**Kick-off: small tracked robot chassis kit**

Schools, clubs and home builders want a small tracked chassis that runs on the day it is built. They write the software and bring their own controller. They don't want to design a power supply or hunt for matching wheels. We will sell them a complete drive base, packed as a kit that they put together at a table with hand tools.

Targets:

- 3,000 kits a year. This is a cheap product, and cost matters at every choice.
- No more than 215 mm wide, 180 mm long and 65 mm high. No more than 700 g with cells.
- Carries 2 kg, centred, on a flat top of at least 120 x 60 mm. Nothing may stand up from that top, and it must accept boards with different hole patterns.
- At least 0.4 m/s without load. It turns on the spot with the full payload, on smooth floors and on carpet.
- At least 10 mm of clearance under the belly.
- Runs at 7.4 V from two protected 18650 cells, each 18.5 mm across, 69 mm long and 2,600 mAh. They are charged outside the robot. One charge gives an hour of driving.
- The customer's controller sends four logic signals at 3.3 or 5 V, and takes up to 0.5 A from the chassis.
- Beginners will stall it against walls and put cells in backwards. Neither may damage it.
- Used indoors and on dry paving, with dust and grit, and stored in damp sheds. It needn't be waterproof.

We are a robot-kit maker with a sheet-metal bench and small plastic moulding presses. The tooling budget won't bear separate left-hand and right-hand moulds, and we have no line for assembling finished robots.

## Design

**What the loads come to**

The chassis should weigh about 580 g with cells, so with 2 kg on top the floor carries 25.3 N, or 6.3 N a wheel. Driving straight is easy. Turning on the spot is the hard case, because the tracks must scrub sideways.

**Two wheels a side, and what that costs in a turn**

Each side gets one sprocket, one idler and a track, with the axles 106.2 mm apart. There are no road wheels, so the weight stands under the axles. On carpet, with friction at 0.8, the scrubbing moment is 0.8 x 25.3 N x 53.1 mm = 1,075 N mm. With track centres 151 mm apart, each track must push 1,075 / 151 = 7.1 N. At the sprocket's 24.3 mm pitch radius that is 0.17 N m.

Road wheels would spread the weight and bring this down to about 0.09 N m. They would also add wheels, axles and holes on both sides of a cheap kit. I left them out and accepted the higher torque, but the motor chosen below can't hold it on carpet. Each track must get one road wheel midway, set low enough to carry at least half the weight, which leaves 0.5 x 0.17 = 0.09 N m. The cell holder spans the deck there, so the wheel's mount has to be worked out, and the turn tested.

**Choosing the gearmotor**

I take a bought 33 mm brushed gearmotor, 20.4 to 1, which turns at 350 rpm on 12 V. On the two cells, less the drop in cells, fuses and bridge, it runs at 205 rpm. Twenty teeth at 7.6 mm pitch move the track 152 mm a turn, which gives 0.52 m/s.

It is rated at 0.1 N m and stalls at 0.2 N m on 7.4 V. A smooth floor, with friction at 0.4, asks 0.09 N m, which leaves only 0.01 N m for the track's own friction. Carpet at full payload asks 0.17 N m, which it can give only for seconds. A gearbox slow enough to hold 0.17 N m would bring the speed down to 0.52 x 0.1 / 0.17 = 0.3 m/s, under the target. I keep the speed.

**Motors at opposite corners**

From its mounting face to its solder tags a motor is 43.5 mm long. Two of them end to end need 87 mm, and the deck has 73 mm between its side walls. Widening it would take the chassis from 195 to 209 mm before the leads have any room to turn, and would put both motors' weight at one end. With one motor at the left rear and one at the right front, the deck stays narrow and the weight is balanced. The right running gear is the left one turned half round, so one set of moulds serves both sides.

**Sprocket size follows the belly**

The motor hangs level with the sprocket's axle, so the sprocket's radius sets the clearance. With 20 teeth the axle stands 28.7 mm up, and the 33 mm motor leaves 12.2 mm. Eighteen teeth would leave 9.8 mm and miss the target.

**One folded deck**

A flat plate with four bolted angles would need more screws, and the axles would be only as true as the customer's assembly. Instead I fold four tabs down from one 2 mm sheet of 5052 aluminium, laser-cut and bent. The top is 136 mm long and flat over 69 mm. Six slots and five holes take boards, though the driver board and left motor leave only 3 to 5 mm under four of the holes. None lies over the cell holder, where a screw driven in from above could pierce a lithium cell. A 13.5 mm hole passes cables, though the right motor lies under most of it. The driver's bracket covers 21 mm of the right rear slot, and the motors leave as little as 2.5 mm under three more. The right rear slot and the cable hole must move. With 20 N in the middle of the axle span, the bending stress is 530 N mm / 49 mm³ = 11 MPa, far below the sheet's yield of 160 MPa.

**Track of pinned links**

A rubber belt would need a closed tool for a loop 365 mm round, which our small presses don't suit. A single link needs one small mould. There are 48 a side, in acetal, which slides on its steel pin without oil. The pins are stainless, as rust would bind a 1 mm pin in a 1.1 mm bore.

Forty-eight links make 364.8 mm against a taut path of 364.4 mm. The 0.4 mm left over hangs as about 4 mm of sag in the top run. The idler's bolt sits in a slot with 3.8 mm of travel, which changes the loop by one whole link, so no spring tensioner is needed.

**Wheels that leave the mould straight**

The sprocket needs two rows of teeth 26.8 mm apart. As one moulding it would be a spool with side cores all round. I split it into a dished half and a spoked half, both in ABS. Two dogs keep the rows in phase, and one M3 screw clamps both halves on a turned aluminium coupling. At 0.2 N m the screw pulls about 330 N, and the coupling's shoulder presses the ABS with 330 / 42 mm² = 8 MPa.

The idler is a drum and a disc, with the links' guide horns running between its rims at 0.5 mm a side. The disc and its rim are one grey moulding, hollow behind the rim to keep the walls at 1.8 mm. A black tyre cemented on the disc would cost another tool and a glued joint, which a kit this cheap can't spare for looks.

**Overhung axles**

The idler turns on an M4 x 50 bolt. On full cells the motor stalls at 0.39 x 1.1 / 1.8 = 0.24 N m, so both track runs can pull 9.8 N on it, and with the wheel's load that makes 20.6 N. If it all lands on the outer rim, 39 mm from the nut, the thread root sees 20.6 x 39 / 3.0 mm³ = 268 MPa. The sideways scrub of a turn on carpet, 0.8 x 6.3 = 5 N at the floor, adds to this, but the total stays under 300 MPa. A class 8.8 bolt yields at 640 MPa. Each stall swings the stress by 19.6 x 39 / 3.0 = 255 MPa, or ±127 MPa. A thread bears about ±70 MPa for two million swings, so it should last 2,000,000 x (70 / 127)³ = 330,000 stalls, which is ample for a kit.

The sprocket hangs on the motor's own 5 mm shaft. With the load on the outer teeth in a stall, the front bronze bush takes about 52 N: 11.7 N at the sprocket, multiplied by 64 / 14.5 mm of lever. Over 5 x 6.8 mm that is 1.5 MPa, and the scrub leaves it under 2 MPa. The shaft's rear journal takes about 40 N on 2.5 x 1.8 mm of the gearbox's zinc base, or 9 MPa, so its wear needs a test.

**Cells, driver and leads**

The cell holder lies crosswise under the deck on foam tape, open side down. The cells are changed with the chassis turned over.

A small driver board hangs at the right rear on a bent bracket. The bracket uses two spare holes in the idler's tab, so the top stays clear. The switch and the controller socket face the deck's rear edge. The battery plug fits no motor socket. A main fuse, a transistor against reversed cells and a resettable fuse for each motor are to protect the board. The leads run under the deck, inside the tracks.

The fuse alone can't save a stalled motor. Full cells drive 1.1 A through it, and its fuse trips at 1 A. At 7.4 V the current is only 0.97 A, so the fuse may open late or never. The driver board must therefore sense each motor's current, and after 2 s above 0.55 A switch that motor off for 8 s. Rated load draws 0.1 + 1.7 x 0.1 / 0.39 = 0.54 A, which heats the 6.7 ohm winding with 2.0 W. A stall on full cells makes 1.1² x 6.7 = 8.1 W, but for 2 s in every 10 that averages 1.6 W. Cells drained to 2.5 V each still drive 5 / 7.7 = 0.65 A through a stalled motor, so the cut-out will work on them too.

**Order of assembly and service**

The bracket goes on first, because the idler will cover its screws. The idlers come before the motors, which will stand in front of their inner nuts. Sprockets, tracks, driver, holder, plugs and cells follow. Any link can be changed by pushing out its pins. To reset the sag, a flat spanner reaches the idler's inner nut from below.

**Check against the brief**

- Size: met, at 195 x 164 x 57 mm of 215 x 180 x 65 mm.
- Mass: met, at about 580 g of 700 g by the weight budget, without the road wheels.
- Top: size met, at 136 x 69 mm against 120 x 60 mm, with nothing standing up from it. One slot and the cable hole must move before we test how customers' boards fit.
- Payload of 2 kg: the deck and the idlers' bolts have ample margin by calculation. The gearmotors' rear journals and the plastic wheels are to be tested.
- Speed: met by calculation, at 0.52 m/s where 0.4 is asked.
- Turning on the spot with 2 kg: not shown on smooth floors, where 0.01 N m is left for the track's own friction; the road wheels must widen that. On carpet it is missed: 0.17 N m draws 0.84 A, so the driver board stops the turn after 2 s. Until the road wheels are in, the load for much carpet work should stay at about 0.8 kg, which asks 0.09 N m.
- Clearance: met, at 12.2 mm for a least of 10.
- Supply: met, at 7.4 V from the two cells, which lift out for charging.
- An hour of driving: 2.6 Ah / 1.6 A = 1.6 hours at rated load, to be tested.
- Controller: four inputs and a 0.5 A supply are planned on the driver board, whose circuit is still to be drawn and tested. The supply comes at the cells' 7.4 V, so the board also needs a 5 V regulator for controllers that can't take that.
- Reversed cells: not blocked yet, as the transistor has to be drawn and tested.
- Stalls: not met yet. By calculation the cut-out would hold a stalled motor's mean heat to 1.6 W, against 2.0 W at rated load. It belongs to the driver board's circuit, so it is still to be drawn and tested.
- Hand assembly: possible, if we press in the bracket's nuts and standoffs and solder the driver board and the leads before packing. Whether beginners can press in 96 track pins within the day is to be tested.
- Left and right moulds: met, as every moulding serves both sides.
- Dust, grit and damp storage: to be tested.
- Cost: not costed. The parts, moulds and 288,000 links a year have to be priced before release.

Two more weak spots stay open. The idlers run on greased plain ABS bores, and neither they nor the motors' bushes are sealed against grit. Seals and harder idler bushes must follow if the grit test wears them.

The model that follows doesn't have the road wheels, its right rear slot and cable hole haven't been moved, and its driver board is bare, as the circuit with the cut-out is still to be drawn. All three hold up its release.

design.py (build123d, millimetres) builds the pieces and their assembly, and ends with product, the parts list, where each made piece names the folder of its shop programs. Its other words: bodies: what moves as one, the first standing still; joins: how the copies of a body hold; joints: a tree, each at 0 in the pose drawn; holds_by: the pair that keeps a setting, or hand, or load; stops: copies that meet at the end of a range; rolls: how it runs on the floor; cables: drawn only; order: each copy with the way it comes from, and how far; show: about six seconds of the product at work; along: threaded on before the wire is fixed; carries: the load of its use; yearly: how many are made in a year; spec: the ratings, loads, sizes and flows of such a product; tools: tool points with their payload. Part 1 of 2:

FILE: design.py
"""Tracked robot chassis. The front is -y; the right running gear is the left one turned half round about z."""

import functools
import math

from build123d import *


# Track link; x = 0 is its inner edge, heights count from the pin
PITCH, LINKS = 7.6, 48
TRACK_IN, LINK_W = 53.5, 44  # centre line to the track's inner edge; width
KNUCKLE_R, KNUCKLE_END = 1.4, 42
HINGE_PLAY, POCKET_L = 0.25, 2.1  # the pockets reach far enough for the closing link to swing in
FLOOR_T, RIB_T, RIB_ROOT_H = 1.0, 0.8, 2.6
TREAD_H, TREAD_W, TREAD_STEP = 4.4, 2.2, 0.5
TREAD_STEPS = [(8.8, 13.2), (20.2, 23.8), (29.2, 33.2)]
FINGERS = [(3.4, 9.8, 4.7, 8.4), (12.6, 20.2, 13.8, 19.0), (22.8, 28.6, 24.2, 27.6), (33.8, 39.4, 34.8, 37.8)]  # root from, to; tip from, to
WEB_END, WEB_LIP_H = 5.6, 0.6
BRIDGE_Z, BRIDGE_T = 2.4, 1.0
FLAP_W, FLAP_H = 4.0, 1.0
HORNS, HORN_H, HORN_L, HORN_T = [10.5, 24.4], 5.6, 3.4, 1.8
EJECTORS, EJECTOR_D = [6.5, 16.4, 36.5], 2.8
PIP_D, PIP_H = 1.2, 0.2  # on the tread bar's middle step
PIN_D, PIN_L, PIN_TIP_D, PIN_POINT_L = 1.0, 41, 0.5, 1  # the point finds a bore that lies 0.3 out of line
PIN_HEAD_D, PIN_HEAD_H, PIN_SUNK = 1.5, 0.2, 0.2  # the head stops in the bore's countersunk mouth
PIN_GRIP_D, PIN_GRIP_L = 1.15, 2.5  # the only part that grips; its knurl stands about 1.3 across, and is drawn plain
KNUCKLE_BORE, FINGER_BORE, MOUTH_D = 1.1, 1.2, 1.6
FINGER_BORE_Y = PITCH - (FINGER_BORE - PIN_D) / 2  # set back by its play, so that the taut track has the sprocket's pitch
BEND_IN, BEND_OUT = 40, 10  # what a free hinge allows

# Axles
TEETH = 20
PITCH_R = PITCH / 2 / math.sin(math.pi / TEETH)
AXLE_Y = 53.1
AXLE_Z = PITCH_R + TREAD_H

# Deck; z = 0 is its top
SHEET = 2
BEND_R = 2  # one thickness, the least that 5052 bears
DECK_L, DECK_W, DECK_CORNER = 136, 74, 0.8
AXLE_DROP = 21
DECK_TOP = AXLE_Z + AXLE_DROP
TAB_OUT = 38.5
TAB_IN = TAB_OUT - SHEET
BEND_X = TAB_IN - BEND_R
TAB_Y, TAB_L, TAB_DEPTH, TAB_CORNER = 46.5, 41, 36, 4
RELIEF_W, RELIEF_X = 1, 33.5  # bend reliefs
SLOT_W = 4
SLOTS = [(13, -59, -25.5), (28.5, -58.5, -29.5), (28.5, 29.5, 58.5)]  # off centre, from, to; each on both sides
CABLE_HOLE_Y, CABLE_HOLE_D = -42.5, 13.5
DECK_HOLES, DECK_HOLE_D = [(0, -26.5), (-21.5, 26.5), (-21.5, 54), (21.5, 39), (21.5, 54)], 3.8  # none over the cells, which a screw could pierce
SPARE_HOLES, SPARE_D = [(-19, 8.5), (-19, -8.5), (-11, 0)], 3  # from the axle: toward the deck's end, up
MOTOR_SPARE_HOLE = (-5.5, -6.5)  # a fourth, on the motors' tabs
M3_CLEAR, M4_CLEAR, BOSS_CLEAR = 3.4, 4.5, 7.4
IDLER_TRAVEL = PITCH / 2  # a slot under the idler's washers sets the sag, over one link's length of track

# Gearmotor 33GB-520; the origin is where the output shaft leaves its face
MOTOR_D, MOTOR_OFFSET, MOTOR_PCD = 33, 6, 26
ROTOR_AT = (-MOTOR_OFFSET, 0)
MOTOR_HOLES = [(MOTOR_PCD / 2 * math.cos(math.radians(a)) - MOTOR_OFFSET, MOTOR_PCD / 2 * math.sin(math.radians(a))) for a in (60, 180, 300)]
GEARBOX_L, CAN_L, CAP_L = 17, 19.5, 3
CAN_END = -GEARBOX_L - CAN_L
CAP_BOSS_D, CAP_BOSS_H = 10, 2.5
TAG_AT, TAG_H = 11, 4
STAKES, STAKE_W, STAKE_L, STAKE_DEPTH, STAKE_FROM_END = 4, 3, 0.8, 0.3, 1.6  # dents that hold the gearbox on its base
BOSS_D, BOSS_H = 7, 2
SHAFT_D, SHAFT_FLAT, SHAFT_L = 5, 2, 14
CASE_T, FACE_T, BASE_T = 1, 4.8, 2
BUSH_D, JOURNAL_D, GEAR_PIN_D, COLLAR_D, ROTOR_SHAFT_D, RUN_PLAY = 6.2, 2.5, 1.5, 2.6, 2, 0.05
MODULE, SHIFT, BACKLASH, GEAR_W, GEAR_STEP = 0.5, 0.35, 0.05, 2.2, 2.5
ROTOR_TEETH, WHEEL_TEETH, PINION_TEETH, OUTPUT_TEETH = 12, 22, 10, 23  # 20.4 to 1
GEAR_Z = [BASE_T - GEARBOX_L + 0.2 + k * GEAR_STEP for k in range(4)]  # the four meshes
GEAR_BEARINGS = (245, 165)  # from the output to the third gear, and on to the second
STACK_D, STACK_L, STACK_Z, MAGNET_T, COMMUTATOR_D, COMMUTATOR_L = 23.4, 8, -29.5, 3.2, 6, 4.5

# Coupling; z = 0 is the end toward the motor
COUPLING_X, COUPLING_D, COUPLING_L, CHAMFER = 39, 11, 20.5, 0.4
COUPLING_BORE_L = 13
NOSE_D, NOSE_FLATS, NOSE_L = 8, 6, 10.2
NOSE_THREAD_L, NOSE_DRILL_L, M3_CORE = 7, 9, 2.5
GRUB_Z, GRUB_L = 6.5, 4

# Sprocket; z = 0 is the track's inner edge
WALL, ROOT_R = 1.8, 0.5  # of all the wheel mouldings; the radius in their inside corners
TIP_R, TIP_FILLET, SEAT_R, FLANK = 26.1, 0.7, 1.55, 38
INNER_RIM, OUTER_RIM, RIM_R = (0.3, 2.9), (29.7, 32.6), 22
DISH_R, DISH_HUB_R, DISH_FLOOR_Z = 19, 9.2, 11.4
NUBS, NUB_D, NUB_H = 4, 2.2, 3.5
DISH_HUB_Z = COUPLING_X + COUPLING_L - TRACK_IN
CROWN_Z, GROOVE, SPIGOT_L = 13.6, (5.8, 7.2), 2  # the dish's crown is cored, and takes the spider's hub as a spigot
SPLIT_Z = CROWN_Z - SPIGOT_L
SOCKET_PLAY, SOCKET_DRAFT, SOCKET_LEAD_IN, SPIGOT_PLAY = 0.08, 0.6, 0.3, 0.08
DOG_W, DOG_FROM, DOG_PLAY = 2, 4.6, 0.02  # two dogs on the dish enter slots in the spider, and keep both rows of teeth in phase
CORE_AT, CORE_D = 5.2, 1.7
HUB_R, HUB_Z, HUB_BACK_Z, HUB_LAND_R, RECESS_R = 10.7, 27.6, 21, 8.2, 5.5
CLAMP_GAP = 0.3  # the nose ends short of the socket's floor, so the screw clamps both halves on the coupling's shoulder
SOCKET_END_Z = DISH_HUB_Z + NOSE_L + CLAMP_GAP
SCREW_SEAT_Z = SOCKET_END_Z + 2.2
CAPTIVE_D, CAPTIVE_T = 9, 0.8  # the screw's washer; tightened to 0.2 N m it clamps with 330 N, and no ABS face bears more than 8 MPa
SPOKES, SPOKE_W, SPOKE_R, SPOKE_BACK_Z = 10, 2.4, 17.2, 28
BAND_R, BAND_H, RIVET_R, RIVET_D = 19, 0.4, 20.4, 1.2

# Idler; z = 0 is the track's inner edge
IDLER_R, DRUM, DISC_RIM = 22.5, (0.3, 9.1), (25.8, 30.2)
DRUM_FACE_R, DRUM_DISH_Z, SLEEVE_R = 19.5, 3.5, 3.2
IDLER_BORE, IDLER_LAND = 4.25, 2.8  # drum and disc each bear, greased, on the bolt's plain shank; the rest is drafted
IDLER_SPLIT_Z, IDLER_HUB_R, IDLER_SPIGOT_R = 15.5, 5, 3.5
DRUM_STEP_R, DRUM_STEP_Z, DRUM_STEP_H = 17.2, 1.7, 0.5
DIMPLES, DIMPLE_AT, DIMPLE_D = 24, 15.5, 0.9
WELL_AT, WELL_D, WELL_TURN = 9.6, 4.8, 70
WELL_RIM_D, WELL_RIM_Z, WELL_RIB_T = 7, 1.5, 1
IDLER_BOSS_D, IDLER_PILOT_D, IDLER_PILOT_L = 5, 1.7, 9.5
DISC_R, DISC_HUB_R, DISC_HUB_Z = 18.7, 7.5, 27.4  # the dished face ends at DISC_R, where the flat rim begins
HEAD_RECESS_R, HEAD_SEAT_Z = 3.8, 21
STUDS, STUD_AT, STUD_D = 6, 5.7, 1.5
NUT_H, WASHER_D, WASHER_BORE, WASHER_T, END_FLOAT = 3.2, 12, 4.3, 1, 0.15
SLEEVE_Z = TAB_OUT + WASHER_T + NUT_H + END_FLOAT - TRACK_IN

# Battery holder for two 18650 cells; z = 0 is its back
HOLDER_L, HOLDER_W, HOLDER_H, HOLDER_X, HOLDER_Y = 75, 40, 20, -1.5, -3
HOLDER_END_T, HOLDER_BAY, HOLDER_LIP_L, HOLDER_LIP_Z = 1.5, 18.7, 20, 13.2  # the bay takes the thickest 18650, 18.6 across; each lip gives 0.3
NOTCH_X, NOTCH_L, NOTCH_Z, NOTCH_R = 22, 20, 6.5, 4  # a finger lifts each cell's plus end through its side wall
CELL_D, CELL_L, CELL_Y, CELL_Z = 18.5, 69, 9.75, 10.5  # 18650 with its protection circuit
EYELET_D, EYELET_SHANK_D, EYELET_T = 5, 3, 0.5
CONTACT_X = HOLDER_L / 2 - HOLDER_END_T - EYELET_T
SPRING_D, SPRING_WIRE = 9, 0.5
SPRING_L = 2 * CONTACT_X + EYELET_T + SPRING_WIRE - CELL_L  # fitted; 11 when free
TAPE_L, TAPE_W, TAPE_T, TAPE_X = 60, 34, 1, -3
HOLDER_TOP = DECK_TOP - SHEET - TAPE_T
LEAD_D, LEAD_Z = 1.4, DECK_TOP - 6

# Driver board; the origin is the middle of its front edge, and its parts, toward +z, face the floor
BOARD_X, BOARD_W, BOARD_L, BOARD_T, BOARD_CORNER = -18.5, 28, 43.5, 1.6, 1
WING_W, WING_L = 2.5, 13  # it widens behind the bracket
BOARD_SCREW_X, BOARD_SCREW_Y, BOARD_SCREW_STEP, BOARD_HOLE_D = 8.5, 14.5, 12, 2.7
BOARD_HOLES = [(-BOARD_SCREW_X, BOARD_SCREW_Y), (BOARD_SCREW_X, BOARD_SCREW_Y), (BOARD_SCREW_X, BOARD_SCREW_Y + BOARD_SCREW_STEP)]

# Sockets and switch; each one's origin is the middle of its row of pins
SOCKET_ROW, XH_X, PH_X, SWITCH_X, PIN_TAIL = 6, 8.7, 8.5, -6.6, 3.4
XH_W, XH_T, XH_H, XH_FLOOR, XH_SETBACK = 7.4, 5.75, 7, 2, 0.5  # motors: JST B2B-XH-A
XH_PITCH, XH_PIN, XH_DRILL = 2.5, 0.64, 1
PLUG_W, PLUG_T, PLUG_L = 7.3, 4.1, 7.8  # JST XHP-2
VH_W, VH_FRONT, VH_BACK, VH_FLOOR, VH_H = 7.86, 4.8, 2, 3.2, 10.9  # battery: JST B2P-VH
VH_PITCH, VH_PIN, VH_DRILL = 3.96, 1.14, 1.7
VH_LOCK_W, VH_LOCK_T, VH_LOCK_H, VH_BARB_Z, VH_BARB = 5.4, 1.7, 9.4, 7, 0.4
VH_MATED_H, LATCH_W, LATCH_T = 16.5, 4, 0.8  # JST VHR-2N
PH_W, PH_L, PH_H, PH_REACH, PH_WALL = 13.9, 7.6, 4.8, 6.25, 0.6  # controller: JST S6B-PH-K
PH_POLES, PH_PITCH, PH_PIN, PH_DRILL = 6, 2, 0.5, 0.75
SWITCH_L, SWITCH_W, SWITCH_REACH, SWITCH_PITCH, SWITCH_PIN, SWITCH_DRILL = 12.7, 6.5, 8.5, 4.7, 1, 1.5
SWITCH_POLES = [(k * SWITCH_PITCH, 0) for k in (-1, 0, 1)]  # on, common, off
SWITCH_LEGS = [(k * SWITCH_PITCH, SWITCH_REACH - SWITCH_W / 2) for k in (-1, 1)]
SLIDER, SLIDER_H, SLIDER_TRAVEL, SLIDER_FOOT = 3.8, 5, 2.5, 2.5  # its tip stands level with the deck's rear edge
VH_AT, XH_AT = (0, SOCKET_ROW), [(-XH_X, SOCKET_ROW), (XH_X, SOCKET_ROW)]  # battery; left and right motor
PH_AT, SWITCH_AT = (PH_X, BOARD_L - PH_REACH), (SWITCH_X, BOARD_L - SWITCH_REACH)

# Bracket, on two spare holes of the right idler's tab; x = 0 lies on the tab, z = 0 on the deck's underside, y = 0 through the screws
BRACKET_W, BRACKET_CORNER = 9, 0.8
BRACKET_Y = AXLE_Y + SPARE_HOLES[0][0]
BRACKET_NUTS = [SHEET - AXLE_DROP + up for _, up in SPARE_HOLES[:2]]
STANDOFFS = [(TAB_IN + BOARD_X - x, y - BOARD_SCREW_Y) for x, y in BOARD_HOLES]
CLINCH_D, CLINCH_SHANK_L, CLINCH_NUT_D, CLINCH_NUT_H, STANDOFF_L = 4.2, 0.9, 6.3, 1.5, 5  # self-clinching M2.5

UP = (Align.CENTER, Align.CENTER, Align.MIN)
DOWN = (Align.CENTER, Align.CENTER, Align.MAX)


# Frame


def deck_top():
    """The deck's flat top, up to where the bends begin."""
    with BuildSketch(mode=Mode.PRIVATE) as top:
        Rectangle(2 * BEND_X, DECK_L)
        fillet(top.vertices(), DECK_CORNER)
        Rectangle(DECK_W, 2 * TAB_Y - TAB_L - RELIEF_W)
        with GridLocations(DECK_W, 2 * TAB_Y - TAB_L - RELIEF_W, 2, 2):
            SlotOverall(DECK_W - 2 * RELIEF_X, RELIEF_W, mode=Mode.SUBTRACT)
        for off, start, end in SLOTS:
            with Locations((off, (start + end) / 2), (-off, (start + end) / 2)):
                SlotCenterToCenter(end - start, SLOT_W, rotation=90, mode=Mode.SUBTRACT)
        with Locations(DECK_HOLES):
            Circle(DECK_HOLE_D / 2, mode=Mode.SUBTRACT)
        with Locations((0, CABLE_HOLE_Y)):
            Circle(CABLE_HOLE_D / 2, mode=Mode.SUBTRACT)
    return top.sketch


def tab_holes(for_motor, up):
    """About the axle; x points toward the deck's end, and y up (1) or down (-1)."""
    with BuildSketch(mode=Mode.PRIVATE) as holes:
        with Locations(SPARE_HOLES):
            Circle(SPARE_D / 2)
        if for_motor:
            Circle(BOSS_CLEAR / 2)
            with Locations(MOTOR_HOLES):
                Circle(M3_CLEAR / 2)
            with Locations((MOTOR_SPARE_HOLE[0], up * MOTOR_SPARE_HOLE[1])):
                Circle(SPARE_D / 2)
        else:
            SlotCenterToCenter(IDLER_TRAVEL, M4_CLEAR)
    return holes.sketch


def make_deck():
    with BuildPart() as deck:
        extrude(deck_top(), amount=-SHEET)
        for side in (-1, 1):
            for end in (-1, 1):
                with BuildSketch(Plane.XZ.offset(-end * TAB_Y)):
                    with Locations((side * BEND_X, -SHEET - BEND_R)):
                        Circle(BEND_R + SHEET)
                        Circle(BEND_R, mode=Mode.SUBTRACT)
                        Rectangle(TAB_L, TAB_L, align=(Align.MIN if side > 0 else Align.MAX, Align.MIN), mode=Mode.INTERSECT)
                extrude(amount=TAB_L / 2, both=True)
                with BuildSketch(Plane.YZ.offset(side * TAB_IN)) as tab:
                    with Locations((end * TAB_Y, -TAB_DEPTH)):
                        Rectangle(TAB_L, TAB_DEPTH - SHEET - BEND_R, align=(Align.CENTER, Align.MIN))
                    fillet(tab.vertices().group_by(Axis.Y)[0], TAB_CORNER)
                    with Locations((end * AXLE_Y, -AXLE_DROP)):
                        add(tab_holes(for_motor=side == end, up=end), rotation=90 - 90 * end, mode=Mode.SUBTRACT)
                extrude(amount=SHEET, dir=(side, 0, 0))
    return deck.part


def bracket_top():
    """The bracket's flat top, from where the bend ends: a bar, and an arm toward the rear."""
    (far, _), (near, _), (_, rear) = STANDOFFS
    with BuildSketch(mode=Mode.PRIVATE) as top:
        with Locations((SHEET + BEND_R, 0)):
            Rectangle(far - SHEET - BEND_R, BRACKET_W, align=(Align.MIN, Align.CENTER))
        with Locations((near, 0)):
            Rectangle(BRACKET_W, rear, align=(Align.CENTER, Align.MIN))
        with Locations((far, 0), (near, rear)):
            Circle(BRACKET_W / 2)
        fillet(top.vertices().sort_by_distance((near + BRACKET_W / 2, BRACKET_W / 2))[0], BRACKET_CORNER)
        with Locations(STANDOFFS):
            Circle(CLINCH_D / 2, mode=Mode.SUBTRACT)
    return top.sketch


def bracket_leg():
    """The leg on the tab, from where the bend ends; y is the bracket's z."""
    with BuildSketch(mode=Mode.PRIVATE) as leg:
        with Locations((0, BRACKET_NUTS[1])):
            Rectangle(BRACKET_W, -BRACKET_NUTS[1] - SHEET - BEND_R, align=(Align.CENTER, Align.MIN))
            Circle(BRACKET_W / 2)
        with Locations([(0, z) for z in BRACKET_NUTS]):
            Circle(CLINCH_D / 2, mode=Mode.SUBTRACT)
    return leg.sketch


def make_bracket():
    with BuildPart() as bracket:
        extrude(bracket_top(), amount=-SHEET)
        with BuildSketch(Plane.XZ):
            with Locations((SHEET + BEND_R, -SHEET - BEND_R)):
                Circle(BEND_R + SHEET)
                Circle(BEND_R, mode=Mode.SUBTRACT)
                Rectangle(BRACKET_W, BRACKET_W, align=(Align.MAX, Align.MIN), mode=Mode.INTERSECT)
        extrude(amount=BRACKET_W / 2, both=True)
        extrude(Plane.YZ * bracket_leg(), amount=SHEET)
    return bracket.part


# Track

POCKET_H = KNUCKLE_R + HINGE_PLAY  # the room under the tread bar for the fingers of the link before
BRIDGE_ENDS = (FINGERS[2][3] - 0.2, FINGERS[3][2] + 0.2)


def tread_bar():
    with BuildPart(mode=Mode.PRIVATE) as bar:
        with BuildSketch(Plane.YZ):
            Trapezoid(TREAD_W, TREAD_H, 88, align=(Align.CENTER, Align.MIN))
            Circle(TREAD_H, mode=Mode.INTERSECT)
        extrude(amount=KNUCKLE_END)
        with BuildSketch(Plane.XZ):
            with BuildLine():
                Polyline((0, KNUCKLE_R), (0, 0), (KNUCKLE_END, 0), (KNUCKLE_END, KNUCKLE_R))
                RadiusArc((KNUCKLE_END, KNUCKLE_R), (KNUCKLE_END - 4, TREAD_H + 0.1), -5)
                Line((KNUCKLE_END - 4, TREAD_H + 0.1), (3, TREAD_H + 0.1))
                RadiusArc((3, TREAD_H + 0.1), (0, KNUCKLE_R), -4)
            make_face()
            for start, end in TREAD_STEPS:
                with Locations((start, TREAD_H - TREAD_STEP)):
                    Rectangle(end - start, TREAD_H, align=(Align.MIN, Align.MIN), mode=Mode.SUBTRACT)
        extrude(amount=TREAD_W, both=True, mode=Mode.INTERSECT)
        with Locations((sum(TREAD_STEPS[1]) / 2, 0, TREAD_H - TREAD_STEP)):
            Cylinder(PIP_D / 2, PIP_H, align=UP)
    return bar.part


def bridge_opening():
    """The underside of the bar across the sprocket's window, as (x, z)."""
    a, b = BRIDGE_ENDS
    return [(a + 0.8, KNUCKLE_R - 0.2), (a + 1.7, BRIDGE_Z), (b - 1.7, BRIDGE_Z), (b - 0.8, KNUCKLE_R - 0.2)]


def bore_mouth():
    """The countersunk mouth at the outer end of the knuckles' bore: the pin's lead-in, and the seat of its head."""
    seat = KNUCKLE_END - PIN_SUNK - PIN_HEAD_H + (MOUTH_D - PIN_HEAD_D) / 2
    with BuildPart(mode=Mode.PRIVATE) as mouth:
        with BuildSketch():
            Polygon((seat - MOUTH_D / 2, 0), (LINK_W, 0), (LINK_W, MOUTH_D / 2), (seat, MOUTH_D / 2), align=None)
        revolve(axis=Axis.X)
    return mouth.part


def make_track_link():
    """The tread bar stands over the pin on the x axis; the fingers reach toward +y."""
    floor = FLOOR_T - KNUCKLE_R
    flap_from, last_tip = FINGERS[3][1], FINGERS[3][3]
    middle, inner = Plane.XZ.offset(-PITCH / 2), Plane.XY.offset(-KNUCKLE_R)
    with BuildPart() as link:
        # Fingers, and the webs between the first three
        with BuildSketch(Plane.YZ):
            with BuildLine():
                Line((PITCH / 2, KNUCKLE_R), (PITCH, KNUCKLE_R))
                ThreePointArc((PITCH, KNUCKLE_R), (PITCH + KNUCKLE_R, 0), (PITCH, -KNUCKLE_R))
                Polyline((PITCH, -KNUCKLE_R), (0, -KNUCKLE_R), (0, RIB_ROOT_H), (1, RIB_ROOT_H))
                TangentArc((PITCH / 2, KNUCKLE_R), (1, RIB_ROOT_H), tangent=(-1, 0))
            make_face()
        extrude(amount=LINK_W)
        with BuildSketch():
            for a, b, c, d in FINGERS:
                Polygon((a, 0), (b, 0), (b, POCKET_L), (d, WEB_END), (d, 2 * PITCH), (c, 2 * PITCH), (c, WEB_END), (a, POCKET_L), align=None)
        extrude(amount=TREAD_H, both=True, mode=Mode.INTERSECT)
        for left, right in zip(FINGERS[:2], FINGERS[1:3]):
            with BuildSketch(Plane.YZ.offset(left[3])):
                Polygon((0, -KNUCKLE_R), (WEB_END, -KNUCKLE_R), (WEB_END, WEB_LIP_H), (WEB_END - RIB_T, WEB_LIP_H), (WEB_END - RIB_T, floor),
                        (KNUCKLE_R, floor), (KNUCKLE_R, 0), (0, 0), align=None)
            extrude(amount=right[2] - left[3])
        # Flap at the outer edge
        with BuildSketch(middle):
            Polygon((last_tip, -KNUCKLE_R), (LINK_W, -KNUCKLE_R), (LINK_W, floor + 0.3), (flap_from, FLAP_H), (last_tip, FLAP_H), align=None)
        extrude(amount=FLAP_W / 2, both=True)
        # Recesses, which leave the ribs
        with BuildSketch(Plane.XY.offset(floor)):
            for a, b, c, d in FINGERS:
                Polygon((a + RIB_T, KNUCKLE_R), (b - RIB_T, KNUCKLE_R), (d - RIB_T, WEB_END), (c + RIB_T, WEB_END), align=None)
            with Locations((flap_from, PITCH / 2)):
                Rectangle(LINK_W - flap_from - RIB_T, FLAP_W - 2 * RIB_T, align=(Align.MIN, Align.CENTER))
        extrude(amount=TREAD_H, mode=Mode.SUBTRACT)
        # Knuckle and tread bar, with pockets for the fingers of the link before
        with BuildSketch(Plane.YZ):
            Circle(KNUCKLE_R)
        extrude(amount=KNUCKLE_END)
        add(tread_bar())
        for a, b, c, d in FINGERS:
            with Locations(((c + d) / 2, 0, 0)):
                Box(d - c + 2 * HINGE_PLAY, 2 * POCKET_L, 2 * POCKET_H, mode=Mode.SUBTRACT)
        # Bar across the sprocket's window
        a, b = BRIDGE_ENDS
        with BuildSketch(middle):
            Polygon((a, KNUCKLE_R - 0.2), *bridge_opening(), (b, KNUCKLE_R - 0.2), (b - 0.9, BRIDGE_Z + BRIDGE_T), (a + 0.9, BRIDGE_Z + BRIDGE_T), align=None)
        extrude(amount=BRIDGE_T / 2, both=True)
        # Inner face: ejector pads and guide horns
        with BuildSketch(inner):
            with Locations([(x, PITCH / 2) for x in EJECTORS]):
                Circle(EJECTOR_D / 2)
        extrude(amount=0.1, mode=Mode.SUBTRACT)
        for x in HORNS:
            for drop, thick, long in ((0, HORN_T, HORN_L), (HORN_H - 0.8, HORN_T - 0.3, HORN_L - 0.6), (HORN_H, HORN_T - 0.6, HORN_L - 1.8)):
                with BuildSketch(inner.offset(-drop)):
                    with Locations((x, PITCH / 2)):
                        Rectangle(thick, long)
            loft(ruled=True)
        # Pin bores
        with BuildSketch(Plane.YZ):
            Circle(KNUCKLE_BORE / 2)
            with Locations((FINGER_BORE_Y, 0)):
                Circle(FINGER_BORE / 2)
        extrude(amount=LINK_W, mode=Mode.SUBTRACT)
        add(bore_mouth(), mode=Mode.SUBTRACT)
    return link.part


def pin_profile():
    """(r, z), from the end that goes in first."""
    r, grip, head = PIN_D / 2, PIN_GRIP_D / 2, PIN_HEAD_D / 2
    neck = PIN_L - PIN_HEAD_H - (head - grip)
    return [(0, 0), (PIN_TIP_D / 2, 0), (r, PIN_POINT_L), (r, neck - PIN_GRIP_L - 0.15), (grip, neck - PIN_GRIP_L), (grip, neck), (head, PIN_L - PIN_HEAD_H), (head, PIN_L), (0, PIN_L)]


def make_track_pin():
    """The pointed shank slides through both links; the knurl under the head bites into the outermost knuckle."""
    with BuildPart() as pin:
        with BuildSketch(Plane.XZ):
            Polygon(pin_profile(), align=None)
        revolve()
    return pin.part


# Sprocket


def round_roots(section):
    """Rounds the inside corners of a wheel's section, but for those of its shallow steps."""
    roots = []
    for face in section.faces():
        edges = face.outer_wire().order_edges()
        sense = sum((e @ 0).cross(e @ 1).Z for e in edges)
        for before, after in zip(edges, edges[1:] + edges[:1]):
            if (before % 1).cross(after % 0).Z * math.copysign(1, sense) < -0.7 and min(before.length, after.length) > 2.4 * ROOT_R:
                roots.append(section.vertices().sort_by_distance(before @ 1)[0])
    fillet(roots, ROOT_R)


def toothed_rim():
    """The ring of teeth, one of them on the x axis."""
    lean = math.radians(FLANK)
    touch = (-SEAT_R * math.sin(lean), SEAT_R * math.cos(lean))
    mouth = (touch[0] + 4 * math.cos(lean), touch[1] + 4 * math.sin(lean))
    with BuildSketch(mode=Mode.PRIVATE) as gap:
        Circle(SEAT_R)
        Polygon(touch, (touch[0], -touch[1]), (mouth[0], -mouth[1]), mouth, align=None)
    with BuildSketch(mode=Mode.PRIVATE) as rim:
        Circle(TIP_R)
        with PolarLocations(PITCH_R, TEETH, start_angle=180 / TEETH):
            add(gap.sketch, mode=Mode.SUBTRACT)
        fillet([v for v in rim.vertices() if math.hypot(v.X, v.Y) > TIP_R - 0.01 and abs(v.Y) > 0.01], TIP_FILLET)
        Circle(RIM_R - 0.5, mode=Mode.SUBTRACT)
    return rim.sketch


def nose_socket():
    """The coupling's nose with play; its flats back up the clamp."""
    with BuildSketch(mode=Mode.PRIVATE) as socket:
        Circle((NOSE_D + SOCKET_PLAY) / 2)
        Rectangle(NOSE_FLATS + SOCKET_PLAY, 2 * NOSE_D, mode=Mode.INTERSECT)
    return socket.sketch


def mouth_at(half, z):
    """The edges of the socket in the flat face at that height."""
    return half.faces().filter_by(Plane.XY).filter_by_position(Axis.Z, z - 0.01, z + 0.01)[0].inner_wires()[0].edges()


def make_sprocket_dish():
    back, front = INNER_RIM
    with BuildPart() as dish:
        with BuildSketch(Plane.XZ) as section:
            with BuildLine():
                Polyline((DISH_HUB_R, DISH_FLOOR_Z), (DISH_HUB_R - 0.2, DISH_HUB_Z), (0, DISH_HUB_Z), (0, SPLIT_Z), (GROOVE[0], SPLIT_Z),
                         (GROOVE[0] + 0.1, DISH_HUB_Z + WALL), (GROOVE[1] - 0.1, DISH_HUB_Z + WALL), (GROOVE[1], CROWN_Z), (DISH_HUB_R, CROWN_Z))
                RadiusArc((DISH_HUB_R, CROWN_Z), (DISH_R + 1.5, front), 24)
                Polyline((DISH_R + 1.5, front), (RIM_R, front), (RIM_R, back), (DISH_R, back), (DISH_R - 0.2, back + WALL))
                RadiusArc((DISH_R - 0.2, back + WALL), (DISH_HUB_R, DISH_FLOOR_Z), -22)
            make_face()
            round_roots(section)
        revolve()
        extrude(Pos(0, 0, back) * toothed_rim(), amount=front - back)
        with Locations((0, 0, back)):
            with PolarLocations(RIVET_R, TEETH):
                Cone(RIVET_D / 3, RIVET_D / 2, back, align=DOWN)
        with Locations((0, 0, DISH_FLOOR_Z + 0.2)):
            with PolarLocations(DISH_HUB_R + NUB_D / 4, NUBS, start_angle=180 / NUBS):
                Cone(NUB_D / 2 - 0.1, NUB_D / 2, NUB_H, align=DOWN)
        extrude(Pos(0, 0, SPLIT_Z) * nose_socket(), amount=DISH_HUB_Z - SPLIT_Z, taper=-SOCKET_DRAFT, mode=Mode.SUBTRACT)
        chamfer(mouth_at(dish, DISH_HUB_Z), SOCKET_LEAD_IN)
        # Two dogs bridge the groove, and rise to the crown
        with BuildSketch(Plane.YZ.offset(DOG_FROM)) as section:
            with Locations((0, DISH_HUB_Z + WALL)):
                Rectangle(DOG_W, CROWN_Z - DISH_HUB_Z - WALL, align=(Align.CENTER, Align.MIN))
            chamfer(section.vertices().group_by(Axis.Y)[-1], SOCKET_LEAD_IN)
        dog = extrude(amount=GROOVE[1] + 0.2 - DOG_FROM, mode=Mode.PRIVATE)
        with PolarLocations(0, 2):
            add(dog)
    return dish.part


def make_sprocket_spider():
    back, front = OUTER_RIM
    spigot_r = GROOVE[1] - SPIGOT_PLAY
    with BuildPart() as spider:
        # Spokes, arched from the rim down to the hub
        with BuildSketch(Plane.YZ):
            with Locations((0, HUB_BACK_Z)):
                Trapezoid(SPOKE_W, front - HUB_BACK_Z, 87, align=(Align.CENTER, Align.MIN))
        spoke = extrude(amount=BAND_R, mode=Mode.PRIVATE)
        with PolarLocations(0, SPOKES):
            add(spoke)
        with BuildSketch(Plane.XZ):
            with BuildLine():
                Polyline((HUB_R - 1, HUB_Z - 1), (HUB_R - 1, HUB_BACK_Z), (HUB_R, HUB_BACK_Z), (SPOKE_R, SPOKE_BACK_Z), (SPOKE_R + 1, SPOKE_BACK_Z), (SPOKE_R + 1, front - 0.3))
                RadiusArc((SPOKE_R + 1, front - 0.3), (HUB_R - 1, HUB_Z - 1), -10)
            make_face()
        revolve(mode=Mode.INTERSECT)
        # Cored hub with its spigot, and the rim with its raised band
        with BuildSketch(Plane.XZ) as section:
            Polygon((M3_CLEAR / 2, SPLIT_Z), (spigot_r - SOCKET_LEAD_IN, SPLIT_Z), (spigot_r, SPLIT_Z + SOCKET_LEAD_IN),
                    (spigot_r + 0.2, HUB_Z - WALL), (HUB_R - WALL, HUB_Z - WALL), (HUB_R - WALL + 0.1, HUB_BACK_Z), (HUB_R, HUB_BACK_Z),
                    (HUB_R - 0.15, HUB_Z - 0.2), (HUB_LAND_R, HUB_Z - 0.2), (HUB_LAND_R, HUB_Z), (RECESS_R + 0.15, HUB_Z),
                    (RECESS_R, SCREW_SEAT_Z), (M3_CLEAR / 2, SCREW_SEAT_Z), align=None)
            Polygon((SPOKE_R, SPOKE_BACK_Z), (BAND_R, SPOKE_BACK_Z), (BAND_R + 0.2, back), (RIM_R, back), (RIM_R, front + BAND_H), (BAND_R, front + BAND_H),
                    (BAND_R, front), (SPOKE_R + 0.15, front), align=None)
            round_roots(section)
        revolve()
        extrude(Pos(0, 0, back) * toothed_rim(), amount=front - back)
        with Locations((0, 0, front + BAND_H)):
            with PolarLocations(RIVET_R, TEETH):
                Cone(RIVET_D / 2, RIVET_D / 3, BAND_H, align=UP)
        extrude(Pos(0, 0, SOCKET_END_Z) * nose_socket(), amount=SPLIT_Z - SOCKET_END_Z, taper=-SOCKET_DRAFT, mode=Mode.SUBTRACT)
        chamfer(mouth_at(spider, SPLIT_Z), SOCKET_LEAD_IN)
        # Slots for the dish's dogs, and a core above each, where the wall behind the flat is thick
        with Locations((0, 0, SPLIT_Z)):
            with PolarLocations(DOG_FROM - CLAMP_GAP, 2):
                Box(spigot_r, DOG_W + DOG_PLAY, SPIGOT_L + CLAMP_GAP, align=(Align.MIN, Align.CENTER, Align.MIN), mode=Mode.SUBTRACT)
            with PolarLocations(CORE_AT, 2):
                Cone(CORE_D / 2, CORE_D / 2 - 0.1, SOCKET_END_Z - SPLIT_Z, align=UP, mode=Mode.SUBTRACT)
    return spider.part


def make_coupling():
    end = COUPLING_L + NOSE_L
    with BuildPart() as coupling:
        Cylinder(COUPLING_D / 2, COUPLING_L, align=UP)
        Cylinder(NOSE_D / 2, end, align=UP)
        rims = coupling.edges().filter_by(GeomType.CIRCLE).sort_by(Axis.Z)
        chamfer([rims[0], rims[-1]], CHAMFER)
        with Locations((0, 0, COUPLING_L)):
            with GridLocations(NOSE_FLATS + NOSE_D, 0, 2, 1):
                Box(NOSE_D, COUPLING_D, NOSE_L, align=UP, mode=Mode.SUBTRACT)
        with Locations(Plane.XY.reverse()):
            CounterSinkHole(SHAFT_D / 2, SHAFT_D / 2 + CHAMFER, COUPLING_BORE_L, 90)
        with Locations((0, 0, end)):
            Hole(1.5, NOSE_THREAD_L)  # M3
            Hole(M3_CORE / 2, NOSE_DRILL_L)
        with Locations(Plane.YZ.offset(COUPLING_D / 2) * Pos(0, GRUB_Z)):
            Hole(1.5, COUPLING_D / 2)  # M3
    return coupling.part


# Idler


def make_idler_drum():
    back, front = DRUM
    bore, spigot_z = IDLER_BORE / 2, IDLER_SPLIT_Z + SPIGOT_L
    with BuildPart() as drum:
        with BuildSketch(Plane.XZ) as section:
            Polygon((bore + 0.13, SLEEVE_Z), (SLEEVE_R, SLEEVE_Z), (SLEEVE_R + 0.15, DRUM_DISH_Z), (DRUM_STEP_R, DRUM_STEP_Z),
                    (DRUM_STEP_R + 0.2, DRUM_STEP_Z - DRUM_STEP_H), (DRUM_FACE_R - 0.3, DRUM_STEP_Z - DRUM_STEP_H), (DRUM_FACE_R, back),
                    (IDLER_R - 0.7, back), (IDLER_R - 0.1, back + 0.6), (IDLER_R, front), (IDLER_R - WALL + 0.1, front), (IDLER_R - WALL - 0.1, back + 1 + WALL),
                    (IDLER_SPIGOT_R + 0.15, DRUM_DISH_Z + WALL), (IDLER_SPIGOT_R, spigot_z), (bore + 0.13, spigot_z),
                    (bore, DRUM_DISH_Z + IDLER_LAND), (bore, DRUM_DISH_Z), align=None)
            round_roots(section)
        revolve()
        # A ring of dimples
        with Locations((0, 0, DRUM_STEP_Z)):
            with PolarLocations(DIMPLE_AT, DIMPLES):
                Cone(DIMPLE_D / 2, DIMPLE_D / 3, DRUM_STEP_H, align=UP, mode=Mode.SUBTRACT)
        # Two wells for the screws, each with a raised rim and a rib to the sleeve
        with Locations((0, 0, WELL_RIM_Z)):
            with PolarLocations(WELL_AT, 2):
                Cone(WELL_RIM_D / 2 - 0.1, WELL_RIM_D / 2, DRUM_DISH_Z - WELL_RIM_Z, align=UP)
        with Locations((0, 0, WELL_RIM_Z + 0.3)):
            with PolarLocations(SLEEVE_R - 0.3, 2):
                Box(WELL_AT - SLEEVE_R, WELL_RIB_T, WALL, align=(Align.MIN, Align.CENTER, Align.MIN))
        with Locations((0, 0, DRUM_DISH_Z)):
            with PolarLocations(WELL_AT, 2):
                Cone(WELL_D / 2 + 1.4, WELL_D / 2 + 1.2, IDLER_SPLIT_Z - DRUM_DISH_Z, align=UP)
        with PolarLocations(WELL_AT, 2):
            Cone(WELL_D / 2 + 0.2, WELL_D / 2, IDLER_SPLIT_Z - WALL, align=UP, mode=Mode.SUBTRACT)
            Cylinder(1.2, IDLER_SPLIT_Z, align=UP, mode=Mode.SUBTRACT)
    return drum.part


def make_idler_disc():
    back, front = DISC_RIM
    bore, hub_back = IDLER_BORE / 2, DISC_HUB_Z - WALL - 0.3
    socket_r, socket_z = IDLER_SPIGOT_R + 0.1, IDLER_SPLIT_Z + SPIGOT_L + 0.2
    with BuildPart() as disc:
        with BuildSketch(Plane.XZ) as section:
            Polygon((bore + 0.1, socket_z), (socket_r, socket_z), (socket_r, IDLER_SPLIT_Z + 0.3), (socket_r + 0.3, IDLER_SPLIT_Z), (IDLER_HUB_R, IDLER_SPLIT_Z),
                    (IDLER_HUB_R + 0.4, hub_back), (DISC_HUB_R, hub_back), (DISC_R, front - WALL), (IDLER_R - WALL - 0.1, front - WALL),
                    (IDLER_R - WALL + 0.1, back), (IDLER_R, back), (IDLER_R - 0.1, front), (DISC_R, front),
                    (DISC_HUB_R, DISC_HUB_Z - 0.3), (DISC_HUB_R - 0.2, DISC_HUB_Z),
                    (HEAD_RECESS_R + 0.15, DISC_HUB_Z), (HEAD_RECESS_R, HEAD_SEAT_Z), (bore + 0.3, HEAD_SEAT_Z), (bore, HEAD_SEAT_Z - 0.3),
                    (bore, HEAD_SEAT_Z - IDLER_LAND), align=None)
            fillet([section.vertices().sort_by_distance(at)[0] for at in ((IDLER_HUB_R, hub_back), (IDLER_R - WALL, front - WALL))], ROOT_R)
            fillet(section.vertices().group_by(Axis.Y)[-1].sort_by(Axis.X)[-1], 1.2)
        revolve()
        with Locations((0, 0, IDLER_SPLIT_Z)):
            with PolarLocations(WELL_AT, 2):
                Cone(IDLER_BOSS_D / 2, IDLER_BOSS_D / 2 + 0.15, DISC_HUB_Z - 0.5 - IDLER_SPLIT_Z, align=UP)
                Cone(IDLER_PILOT_D / 2 + 0.05, IDLER_PILOT_D / 2 - 0.05, IDLER_PILOT_L, align=UP, mode=Mode.SUBTRACT)
        with Locations((0, 0, DISC_HUB_Z)):
            with PolarLocations(STUD_AT, STUDS):
                Cone(STUD_D / 2, STUD_D / 2 - 0.1, STUD_D / 2, align=UP)
    return disc.part


# Gearmotor, bought as a unit


def step(start, distance, angle):
    return start[0] + distance * math.cos(math.radians(angle)), start[1] + distance * math.sin(math.radians(angle))


def bearing(start, end):
    return math.degrees(math.atan2(end[1] - start[1], end[0] - start[0]))


MESHES = [(ROTOR_TEETH, WHEEL_TEETH), (PINION_TEETH, WHEEL_TEETH), (PINION_TEETH, WHEEL_TEETH), (PINION_TEETH, OUTPUT_TEETH)]  # driver, follower


def gear_pins():
    """The three compound gears' pins, from the rotor to the output."""
    first, second, third, last = (MODULE * sum(mesh) / 2 for mesh in MESHES)
    pin_3 = step((0, 0), last, GEAR_BEARINGS[0])
    pin_2 = step(pin_3, third, GEAR_BEARINGS[1])
    span = math.dist(ROTOR_AT, pin_2)
    spread = math.degrees(math.acos((span**2 + first**2 - second**2) / (2 * span * first)))
    return [step(ROTOR_AT, first, bearing(ROTOR_AT, pin_2) - spread), pin_2, pin_3]


GEAR_PINS = gear_pins()
GEAR_AXES = [ROTOR_AT, *GEAR_PINS, (0, 0)]


def gear_outline(teeth, shift):
    """Involute teeth of 20 degrees, one of them on the x axis."""
    pitch_r, pressure = MODULE * teeth / 2, math.radians(20)
    base_r, root_r, tip_r = pitch_r * math.cos(pressure), pitch_r + MODULE * (shift - 1.25), pitch_r + MODULE * (shift + 0.95)
    half = (MODULE * (math.pi / 2 + 2 * shift * math.tan(pressure)) - BACKLASH) / (2 * pitch_r) + math.tan(pressure) - pressure
    flank = []
    for r in (root_r, *(base_r + (tip_r - base_r) * k / 4 for k in range(5))):
        roll = math.acos(min(base_r / r, 1))
        flank.append((r, math.degrees(half - math.tan(roll) + roll)))
    tooth = [(r, -a) for r, a in flank] + flank[::-1]
    with BuildSketch(mode=Mode.PRIVATE) as outline:
        Polygon([step((0, 0), r, a + 360 * k / teeth) for k in range(teeth) for r, a in tooth], align=None)
    return outline.sketch


def make_gearbox_housing():
    with BuildPart() as housing:
        with Locations(ROTOR_AT):
            Cylinder(MOTOR_D / 2, GEARBOX_L, align=DOWN)
            chamfer(housing.edges().filter_by(GeomType.CIRCLE), CHAMFER)
            with Locations((0, 0, -FACE_T)):
                Cylinder(MOTOR_D / 2 - CASE_T, GEARBOX_L, align=DOWN, mode=Mode.SUBTRACT)
            with Locations((0, 0, STAKE_FROM_END - GEARBOX_L)):
                with PolarLocations(MOTOR_D / 2, STAKES, start_angle=15):
                    Box(2 * STAKE_DEPTH, STAKE_W, STAKE_L, mode=Mode.SUBTRACT)
        for at, z in zip(GEAR_PINS, GEAR_Z[1:]):
            with Locations((*at, -1)):
                Cylinder(COLLAR_D / 2, -1 - (z + GEAR_W + 0.1), align=DOWN)
                Cylinder(GEAR_PIN_D / 2, GEARBOX_L, align=DOWN, mode=Mode.SUBTRACT)
        Hole(BUSH_D / 2, FACE_T)
        with Locations(MOTOR_HOLES):
            Hole(1.5, FACE_T)  # M3
    return housing.part


def make_output_bush():
    with BuildPart() as bush:
        Cylinder(BUSH_D / 2, FACE_T, align=DOWN)
        Cylinder(BOSS_D / 2, BOSS_H, align=UP)
        Hole(SHAFT_D / 2)
    return bush.part


def make_gearbox_base():
    with BuildPart() as base:
        with Locations((*ROTOR_AT, -GEARBOX_L)):
            Cylinder(MOTOR_D / 2 - CASE_T, BASE_T, align=UP)
            Hole(ROTOR_SHAFT_D)
        Hole((JOURNAL_D + RUN_PLAY) / 2)
        for at, z in zip(GEAR_PINS, GEAR_Z):
            with Locations((*at, -GEARBOX_L)):
                Cylinder(COLLAR_D / 2, GEARBOX_L + z - 0.1, align=UP)
                Cylinder(GEAR_PIN_D / 2, GEARBOX_L - 2, align=UP)
    return base.part


def make_compound_gear():
    with BuildPart() as gear:
        extrude(gear_outline(WHEEL_TEETH, -SHIFT), amount=GEAR_W)
        extrude(gear_outline(PINION_TEETH, SHIFT), amount=GEAR_STEP + GEAR_W)
        Hole((GEAR_PIN_D + RUN_PLAY) / 2)
    return gear.part


def make_output_shaft():
    r = (SHAFT_D - RUN_PLAY) / 2
    with BuildPart() as shaft:
        extrude(Pos(0, 0, GEAR_Z[3]) * gear_outline(OUTPUT_TEETH, -SHIFT), amount=GEAR_W)
        with BuildSketch(Plane.XZ):
            Polygon((0, 0.2 - GEARBOX_L), (JOURNAL_D / 2, 0.2 - GEARBOX_L), (JOURNAL_D / 2, GEAR_Z[0] - 0.1), (2, GEAR_Z[0] - 0.1), (2, GEAR_Z[3]), (r, GEAR_Z[3]),
                    (r, SHAFT_L - CHAMFER), (r - CHAMFER, SHAFT_L), (0, SHAFT_L), align=None)
        revolve()
        with Locations((SHAFT_FLAT, 0, BOSS_H + 1)):
            Box(SHAFT_D, SHAFT_D, SHAFT_L, align=(Align.MIN, Align.CENTER, Align.MIN), mode=Mode.SUBTRACT)
    return shaft.part


CAN_R = MOTOR_D / 2 - 0.2
COMMUTATOR_Z = CAN_END - CAP_L + 2


def make_motor_can():
    with BuildPart() as can:
        with Locations((0, 0, CAN_END)):
            Cylinder(CAN_R, CAN_L, align=UP)
            fillet(can.edges().sort_by(Axis.Z)[-1], 0.8)
            Cylinder(CAN_R - CASE_T, CAN_L - CASE_T, align=UP, mode=Mode.SUBTRACT)
        Hole((ROTOR_SHAFT_D + RUN_PLAY) / 2)
    return can.part


def make_motor_magnet():
    with BuildPart() as magnet:
        with BuildSketch(Plane.XZ):
            with Locations((CAN_R - CASE_T, STACK_Z + STACK_L / 2)):
                Rectangle(MAGNET_T, STACK_L + 4, align=(Align.MAX, Align.CENTER))
        revolve(revolution_arc=130)
    return magnet.part

def make_motor_rotor():
    """Shaft, three wound poles, commutator and pinion."""
    tail = CAN_END - CAP_L - CAP_BOSS_H + 1
    with BuildPart() as rotor:
        with BuildSketch(Plane.XY.offset(STACK_Z)):
            Circle(STACK_D / 2)
            Circle(STACK_D / 2 - 1.6, mode=Mode.SUBTRACT)
            with PolarLocations(STACK_D / 2, 3, start_angle=60):
                Rectangle(6, 2.5, mode=Mode.SUBTRACT)
            with PolarLocations(0, 3):
                Rectangle(STACK_D / 2 - 0.5, 3.5, align=(Align.MIN, Align.CENTER))
        extrude(amount=STACK_L)
        with Locations((0, 0, STACK_Z + STACK_L / 2)):
            with PolarLocations(STACK_D / 4, 3):
                Box(5.5, 8, STACK_L + 5)
        with Locations((0, 0, tail)):
            Cylinder(ROTOR_SHAFT_D / 2, GEAR_Z[0] - tail, align=UP)
        with Locations((0, 0, COMMUTATOR_Z - 0.4)):
            Cylinder(2, -GEARBOX_L - CASE_T - COMMUTATOR_Z + 0.3, align=UP)
        with Locations((0, 0, COMMUTATOR_Z)):
            Cylinder(COMMUTATOR_D / 2, COMMUTATOR_L, align=UP)
        extrude(Pos(0, 0, GEAR_Z[0]) * gear_outline(ROTOR_TEETH, SHIFT), amount=GEAR_W)
    return rotor.part


def make_motor_cap():
    with BuildPart() as cap:
        with Locations((0, 0, CAN_END)):
            Cylinder(CAN_R, CAP_L, align=DOWN)
            fillet(cap.edges().sort_by(Axis.Z)[0], 0.8)
            Cylinder(CAP_BOSS_D / 2, CAP_L + CAP_BOSS_H, align=DOWN)
            Cylinder(CAN_R - 2, CAP_L / 2, align=DOWN, mode=Mode.SUBTRACT)
            Hole((ROTOR_SHAFT_D + RUN_PLAY) / 2, CAP_L + CAP_BOSS_H - 0.8)
            with GridLocations(2 * TAG_AT, 0, 2, 1):
                Box(0.5, 2.8, CAP_L, align=DOWN, mode=Mode.SUBTRACT)
    return cap.part


def make_motor_brush():
    """A solder tag through the cap, with its arm and brush."""
    with BuildPart() as brush:
        with Locations((TAG_AT, 0, CAN_END + 1.5)):
            Box(0.5, 2.8, 1.5 + CAP_L + TAG_H, align=DOWN)
            Box(TAG_AT - COMMUTATOR_D / 2 - 1, 2, 0.5, align=(Align.MAX, Align.CENTER, Align.MAX))
        with Locations((COMMUTATOR_D / 2, 0, CAN_END + 1.5)):
            Box(3, 2, 2, align=(Align.MIN, Align.CENTER, Align.MAX))
    return brush.part


# Supply


def make_battery_holder():
    inside = HOLDER_L - 2 * HOLDER_END_T
    with BuildPart() as holder:
        Box(HOLDER_L, HOLDER_W, HOLDER_H, align=UP)
        fillet(holder.edges().filter_by(Axis.Z), 1.5)
        with GridLocations(0, 2 * CELL_Y, 1, 2):
            with Locations((0, 0, CELL_Z)):
                Cylinder(HOLDER_BAY / 2, inside, rotation=(0, 90, 0), mode=Mode.SUBTRACT)
                Cylinder(EYELET_SHANK_D / 2, HOLDER_L, rotation=(0, 90, 0), mode=Mode.SUBTRACT)
            with Locations((0, 0, HOLDER_LIP_Z)):
                Box(inside, HOLDER_BAY, HOLDER_H, align=UP, mode=Mode.SUBTRACT)
            # Open to its full width either side of the lips that keep the cell in
            with Locations([(end * (inside + HOLDER_LIP_L) / 4, 0, CELL_Z - HOLDER_BAY / 2) for end in (-1, 1)]):
                Box((inside - HOLDER_LIP_L) / 2, HOLDER_BAY, HOLDER_H, align=UP, mode=Mode.SUBTRACT)
        # Finger notches
        for side in (-1, 1):
            with BuildSketch(Plane.XZ.offset(-side * HOLDER_W / 2)):
                with Locations((side * NOTCH_X, NOTCH_Z)):
                    RectangleRounded(NOTCH_L, HOLDER_H, NOTCH_R, align=(Align.CENTER, Align.MIN))
            extrude(amount=side * HOLDER_BAY / 2, mode=Mode.SUBTRACT)
        # Seats for the springs, and a groove down each end
        with Locations([(-end * inside / 2, end * CELL_Y, CELL_Z) for end in (-1, 1)]):
            Cylinder(SPRING_D / 2 + 0.1, 2 * SPRING_WIRE, rotation=(0, 90, 0), mode=Mode.SUBTRACT)
        with Locations([(end * HOLDER_L / 2, 0, 0) for end in (-1, 1)]):
            Box(1, 1, HOLDER_H, align=UP, mode=Mode.SUBTRACT)
    return holder.part


def make_holder_eyelet():
    """z = 0 is the face toward the cell."""
    with BuildPart() as eyelet:
        Cylinder(EYELET_D / 2, HOLDER_END_T + 2 * EYELET_T, align=UP)
        with Locations((0, 0, EYELET_T)):
            Cylinder(EYELET_D / 2, HOLDER_END_T, align=UP, mode=Mode.SUBTRACT)
            Cylinder(EYELET_SHANK_D / 2, HOLDER_END_T, align=UP)
        Hole(1)
    return eyelet.part


def make_holder_spring():
    """The eyelet clamps its first turn."""
    foot, tip = SPRING_D / 2, SPRING_D / 4
    with BuildPart() as spring:
        with BuildSketch(Plane.XZ):
            Polygon((EYELET_SHANK_D / 2, 0), (foot, 0), (tip, SPRING_L), (tip - SPRING_WIRE, SPRING_L), (foot - SPRING_WIRE, SPRING_WIRE), (EYELET_SHANK_D / 2, SPRING_WIRE), align=None)
        revolve()
    return spring.part


def make_cell():
    with BuildPart() as cell:
        Cylinder(CELL_D / 2, CELL_L - 1.2, align=UP)
        chamfer(cell.edges().filter_by(GeomType.CIRCLE), 0.4)
        Cylinder(3.3, CELL_L, align=UP)
    return cell.part


def make_foam_tape():
    with BuildPart() as tape:
        Box(TAPE_L, TAPE_W, TAPE_T, align=UP)
    return tape.part


# Driver


def board_outline():
    """Corners, anticlockwise."""
    side, wing = BOARD_W / 2, BOARD_L - WING_L
    return [(-side, 0), (side, 0), (side, wing - WING_W), (side + WING_W, wing), (side + WING_W, BOARD_L), (-side, BOARD_L)]


def make_driver():
    """The bare board."""
    with BuildPart() as driver:
        with BuildSketch() as outline:
            Polygon(board_outline(), align=None)
            fillet(outline.vertices(), BOARD_CORNER)
        extrude(amount=BOARD_T)
        with Locations(BOARD_HOLES):
            Hole(BOARD_HOLE_D / 2)
        for places, poles, pitch, drill in (([VH_AT], 2, VH_PITCH, VH_DRILL), (XH_AT, 2, XH_PITCH, XH_DRILL), ([PH_AT], PH_POLES, PH_PITCH, PH_DRILL)):
            with Locations(places):
                with GridLocations(pitch, 0, poles, 1):
                    Hole(drill / 2)
        with Locations(SWITCH_AT):
            with Locations(SWITCH_POLES + SWITCH_LEGS):
                Hole(SWITCH_DRILL / 2)
    return driver.part


def make_switch_case():
    """Three bent pins and two legs go through the board; the slider's slot is in the face toward +y."""
    face, middle = SWITCH_REACH, SWITCH_W / 2
    with BuildPart() as case:
        with Locations((0, face, 0)):
            Box(SWITCH_L, SWITCH_W, SWITCH_W, align=(Align.CENTER, Align.MAX, Align.MIN))
        fillet(case.edges().filter_by(Axis.Z), 0.5)
        with Locations([(*at, middle) for at in SWITCH_POLES + SWITCH_LEGS]):
            Box(SWITCH_PIN, SWITCH_PIN, middle + PIN_TAIL, align=DOWN)
        with Locations([(*at, middle) for at in SWITCH_POLES]):
            Box(SWITCH_PIN, face - SWITCH_W, SWITCH_PIN, align=(Align.CENTER, Align.MIN, Align.MAX))
        with Locations((0, face, middle)):
            Box(SLIDER + SLIDER_TRAVEL, 2 * SLIDER_FOOT, SLIDER + 0.1, mode=Mode.SUBTRACT)
        with Locations((0, face - SLIDER_FOOT, middle)):
            Box(2 * SLIDER + SLIDER_TRAVEL + 0.5, 2.1, SLIDER + 1.1, mode=Mode.SUBTRACT)
    return case.part


def make_switch_slider():
    """y = 0 is the middle of its foot."""
    with BuildPart() as slider:
        Box(SLIDER, SLIDER_FOOT + SLIDER_H, SLIDER, align=(Align.CENTER, Align.MIN, Align.CENTER))
        chamfer(slider.faces().sort_by(Axis.Y)[-1].edges(), CHAMFER)
        Box(2 * SLIDER, 2, SLIDER + 1)
    return slider.part


def make_motor_socket():
    """Two slots in the wall toward +y take the plug's ribs."""
    with BuildPart() as socket:
        with Locations((0, -XH_SETBACK, 0)):
            Box(XH_W, XH_T, XH_H, align=UP)
        with Locations((0, -XH_SETBACK, XH_FLOOR)):
            Box(PLUG_W - 1.5, PLUG_T + 0.1, XH_H, align=UP, mode=Mode.SUBTRACT)
        chamfer(mouth_at(socket, XH_H), SOCKET_LEAD_IN)
        with Locations((0, XH_T / 2 - XH_SETBACK, XH_FLOOR)):
            with GridLocations(PLUG_W - 2.4, 0, 2, 1):
                Box(0.9, XH_T / 2, XH_H, align=UP, mode=Mode.SUBTRACT)
        with Locations((0, 0, -PIN_TAIL)):
            with GridLocations(XH_PITCH, 0, 2, 1):
                Box(XH_PIN, XH_PIN, PIN_TAIL + XH_H - 0.5, align=UP)
    return socket.part


def make_plug():
    """z = 0 is its nose; two ribs key it."""
    with BuildPart() as plug:
        with Locations((0, -XH_SETBACK, PLUG_L)):
            Box(PLUG_W - 1.6, PLUG_T, PLUG_L, align=DOWN)
            Box(PLUG_W, PLUG_T, 1, align=DOWN)
        with Locations((0, PLUG_T / 2 - XH_SETBACK, 1)):
            with GridLocations(PLUG_W - 2.4, 0, 2, 1):
                Box(0.8, 1.4, PLUG_L - 1, align=UP)
        with GridLocations(XH_PITCH, 0, 2, 1):
            Box(XH_PIN, XH_PIN, XH_H - XH_FLOOR, align=UP, mode=Mode.SUBTRACT)
    return plug.part


def make_battery_socket():
    """The wall toward +y keys the plug, and has a barb for its latch."""
    back = VH_BACK + VH_LOCK_T
    with BuildPart() as socket:
        with Locations((0, VH_BACK, 0)):
            Box(VH_W, VH_FRONT + VH_BACK, VH_FLOOR, align=(Align.CENTER, Align.MAX, Align.MIN))
        with BuildSketch(Plane.YZ):
            Polygon((VH_BACK, 0), (back - VH_BARB, 0), (back - VH_BARB, VH_BARB_Z), (back, VH_BARB_Z), (back - 2 * VH_BARB, VH_LOCK_H), (VH_BACK, VH_LOCK_H), align=None)
        extrude(amount=VH_LOCK_W / 2, both=True)
        with Locations((0, 0, -PIN_TAIL)):
            with GridLocations(VH_PITCH, 0, 2, 1):
                Box(VH_PIN, VH_PIN, PIN_TAIL + VH_H, align=UP)
    return socket.part


def make_battery_plug():
    """As it stands on its socket; a thumb on the latch's upper end frees it."""
    back, latch, root = VH_BACK - 0.1, VH_BACK + VH_LOCK_T + 0.05, VH_LOCK_H + 3.5
    hook = VH_BARB_Z - 0.1
    with BuildPart() as plug:
        with Locations((0, back, VH_FLOOR)):
            Box(VH_W, VH_FRONT + back, VH_MATED_H - VH_FLOOR, align=(Align.CENTER, Align.MAX, Align.MIN))
        with BuildSketch(Plane.YZ):
            Polygon((back, root), (latch, root), (latch, hook), (latch - VH_BARB, hook), (latch, hook - 1.5), (latch + LATCH_T, hook - 1.5),
                    (latch + LATCH_T, VH_MATED_H), (latch, VH_MATED_H), (latch, root + LATCH_T), (back, root + LATCH_T), align=None)
        extrude(amount=LATCH_W / 2, both=True)
        with GridLocations(VH_PITCH, 0, 2, 1):
            Box(VH_PIN, VH_PIN, VH_H + 0.5, align=UP, mode=Mode.SUBTRACT)
    return plug.part
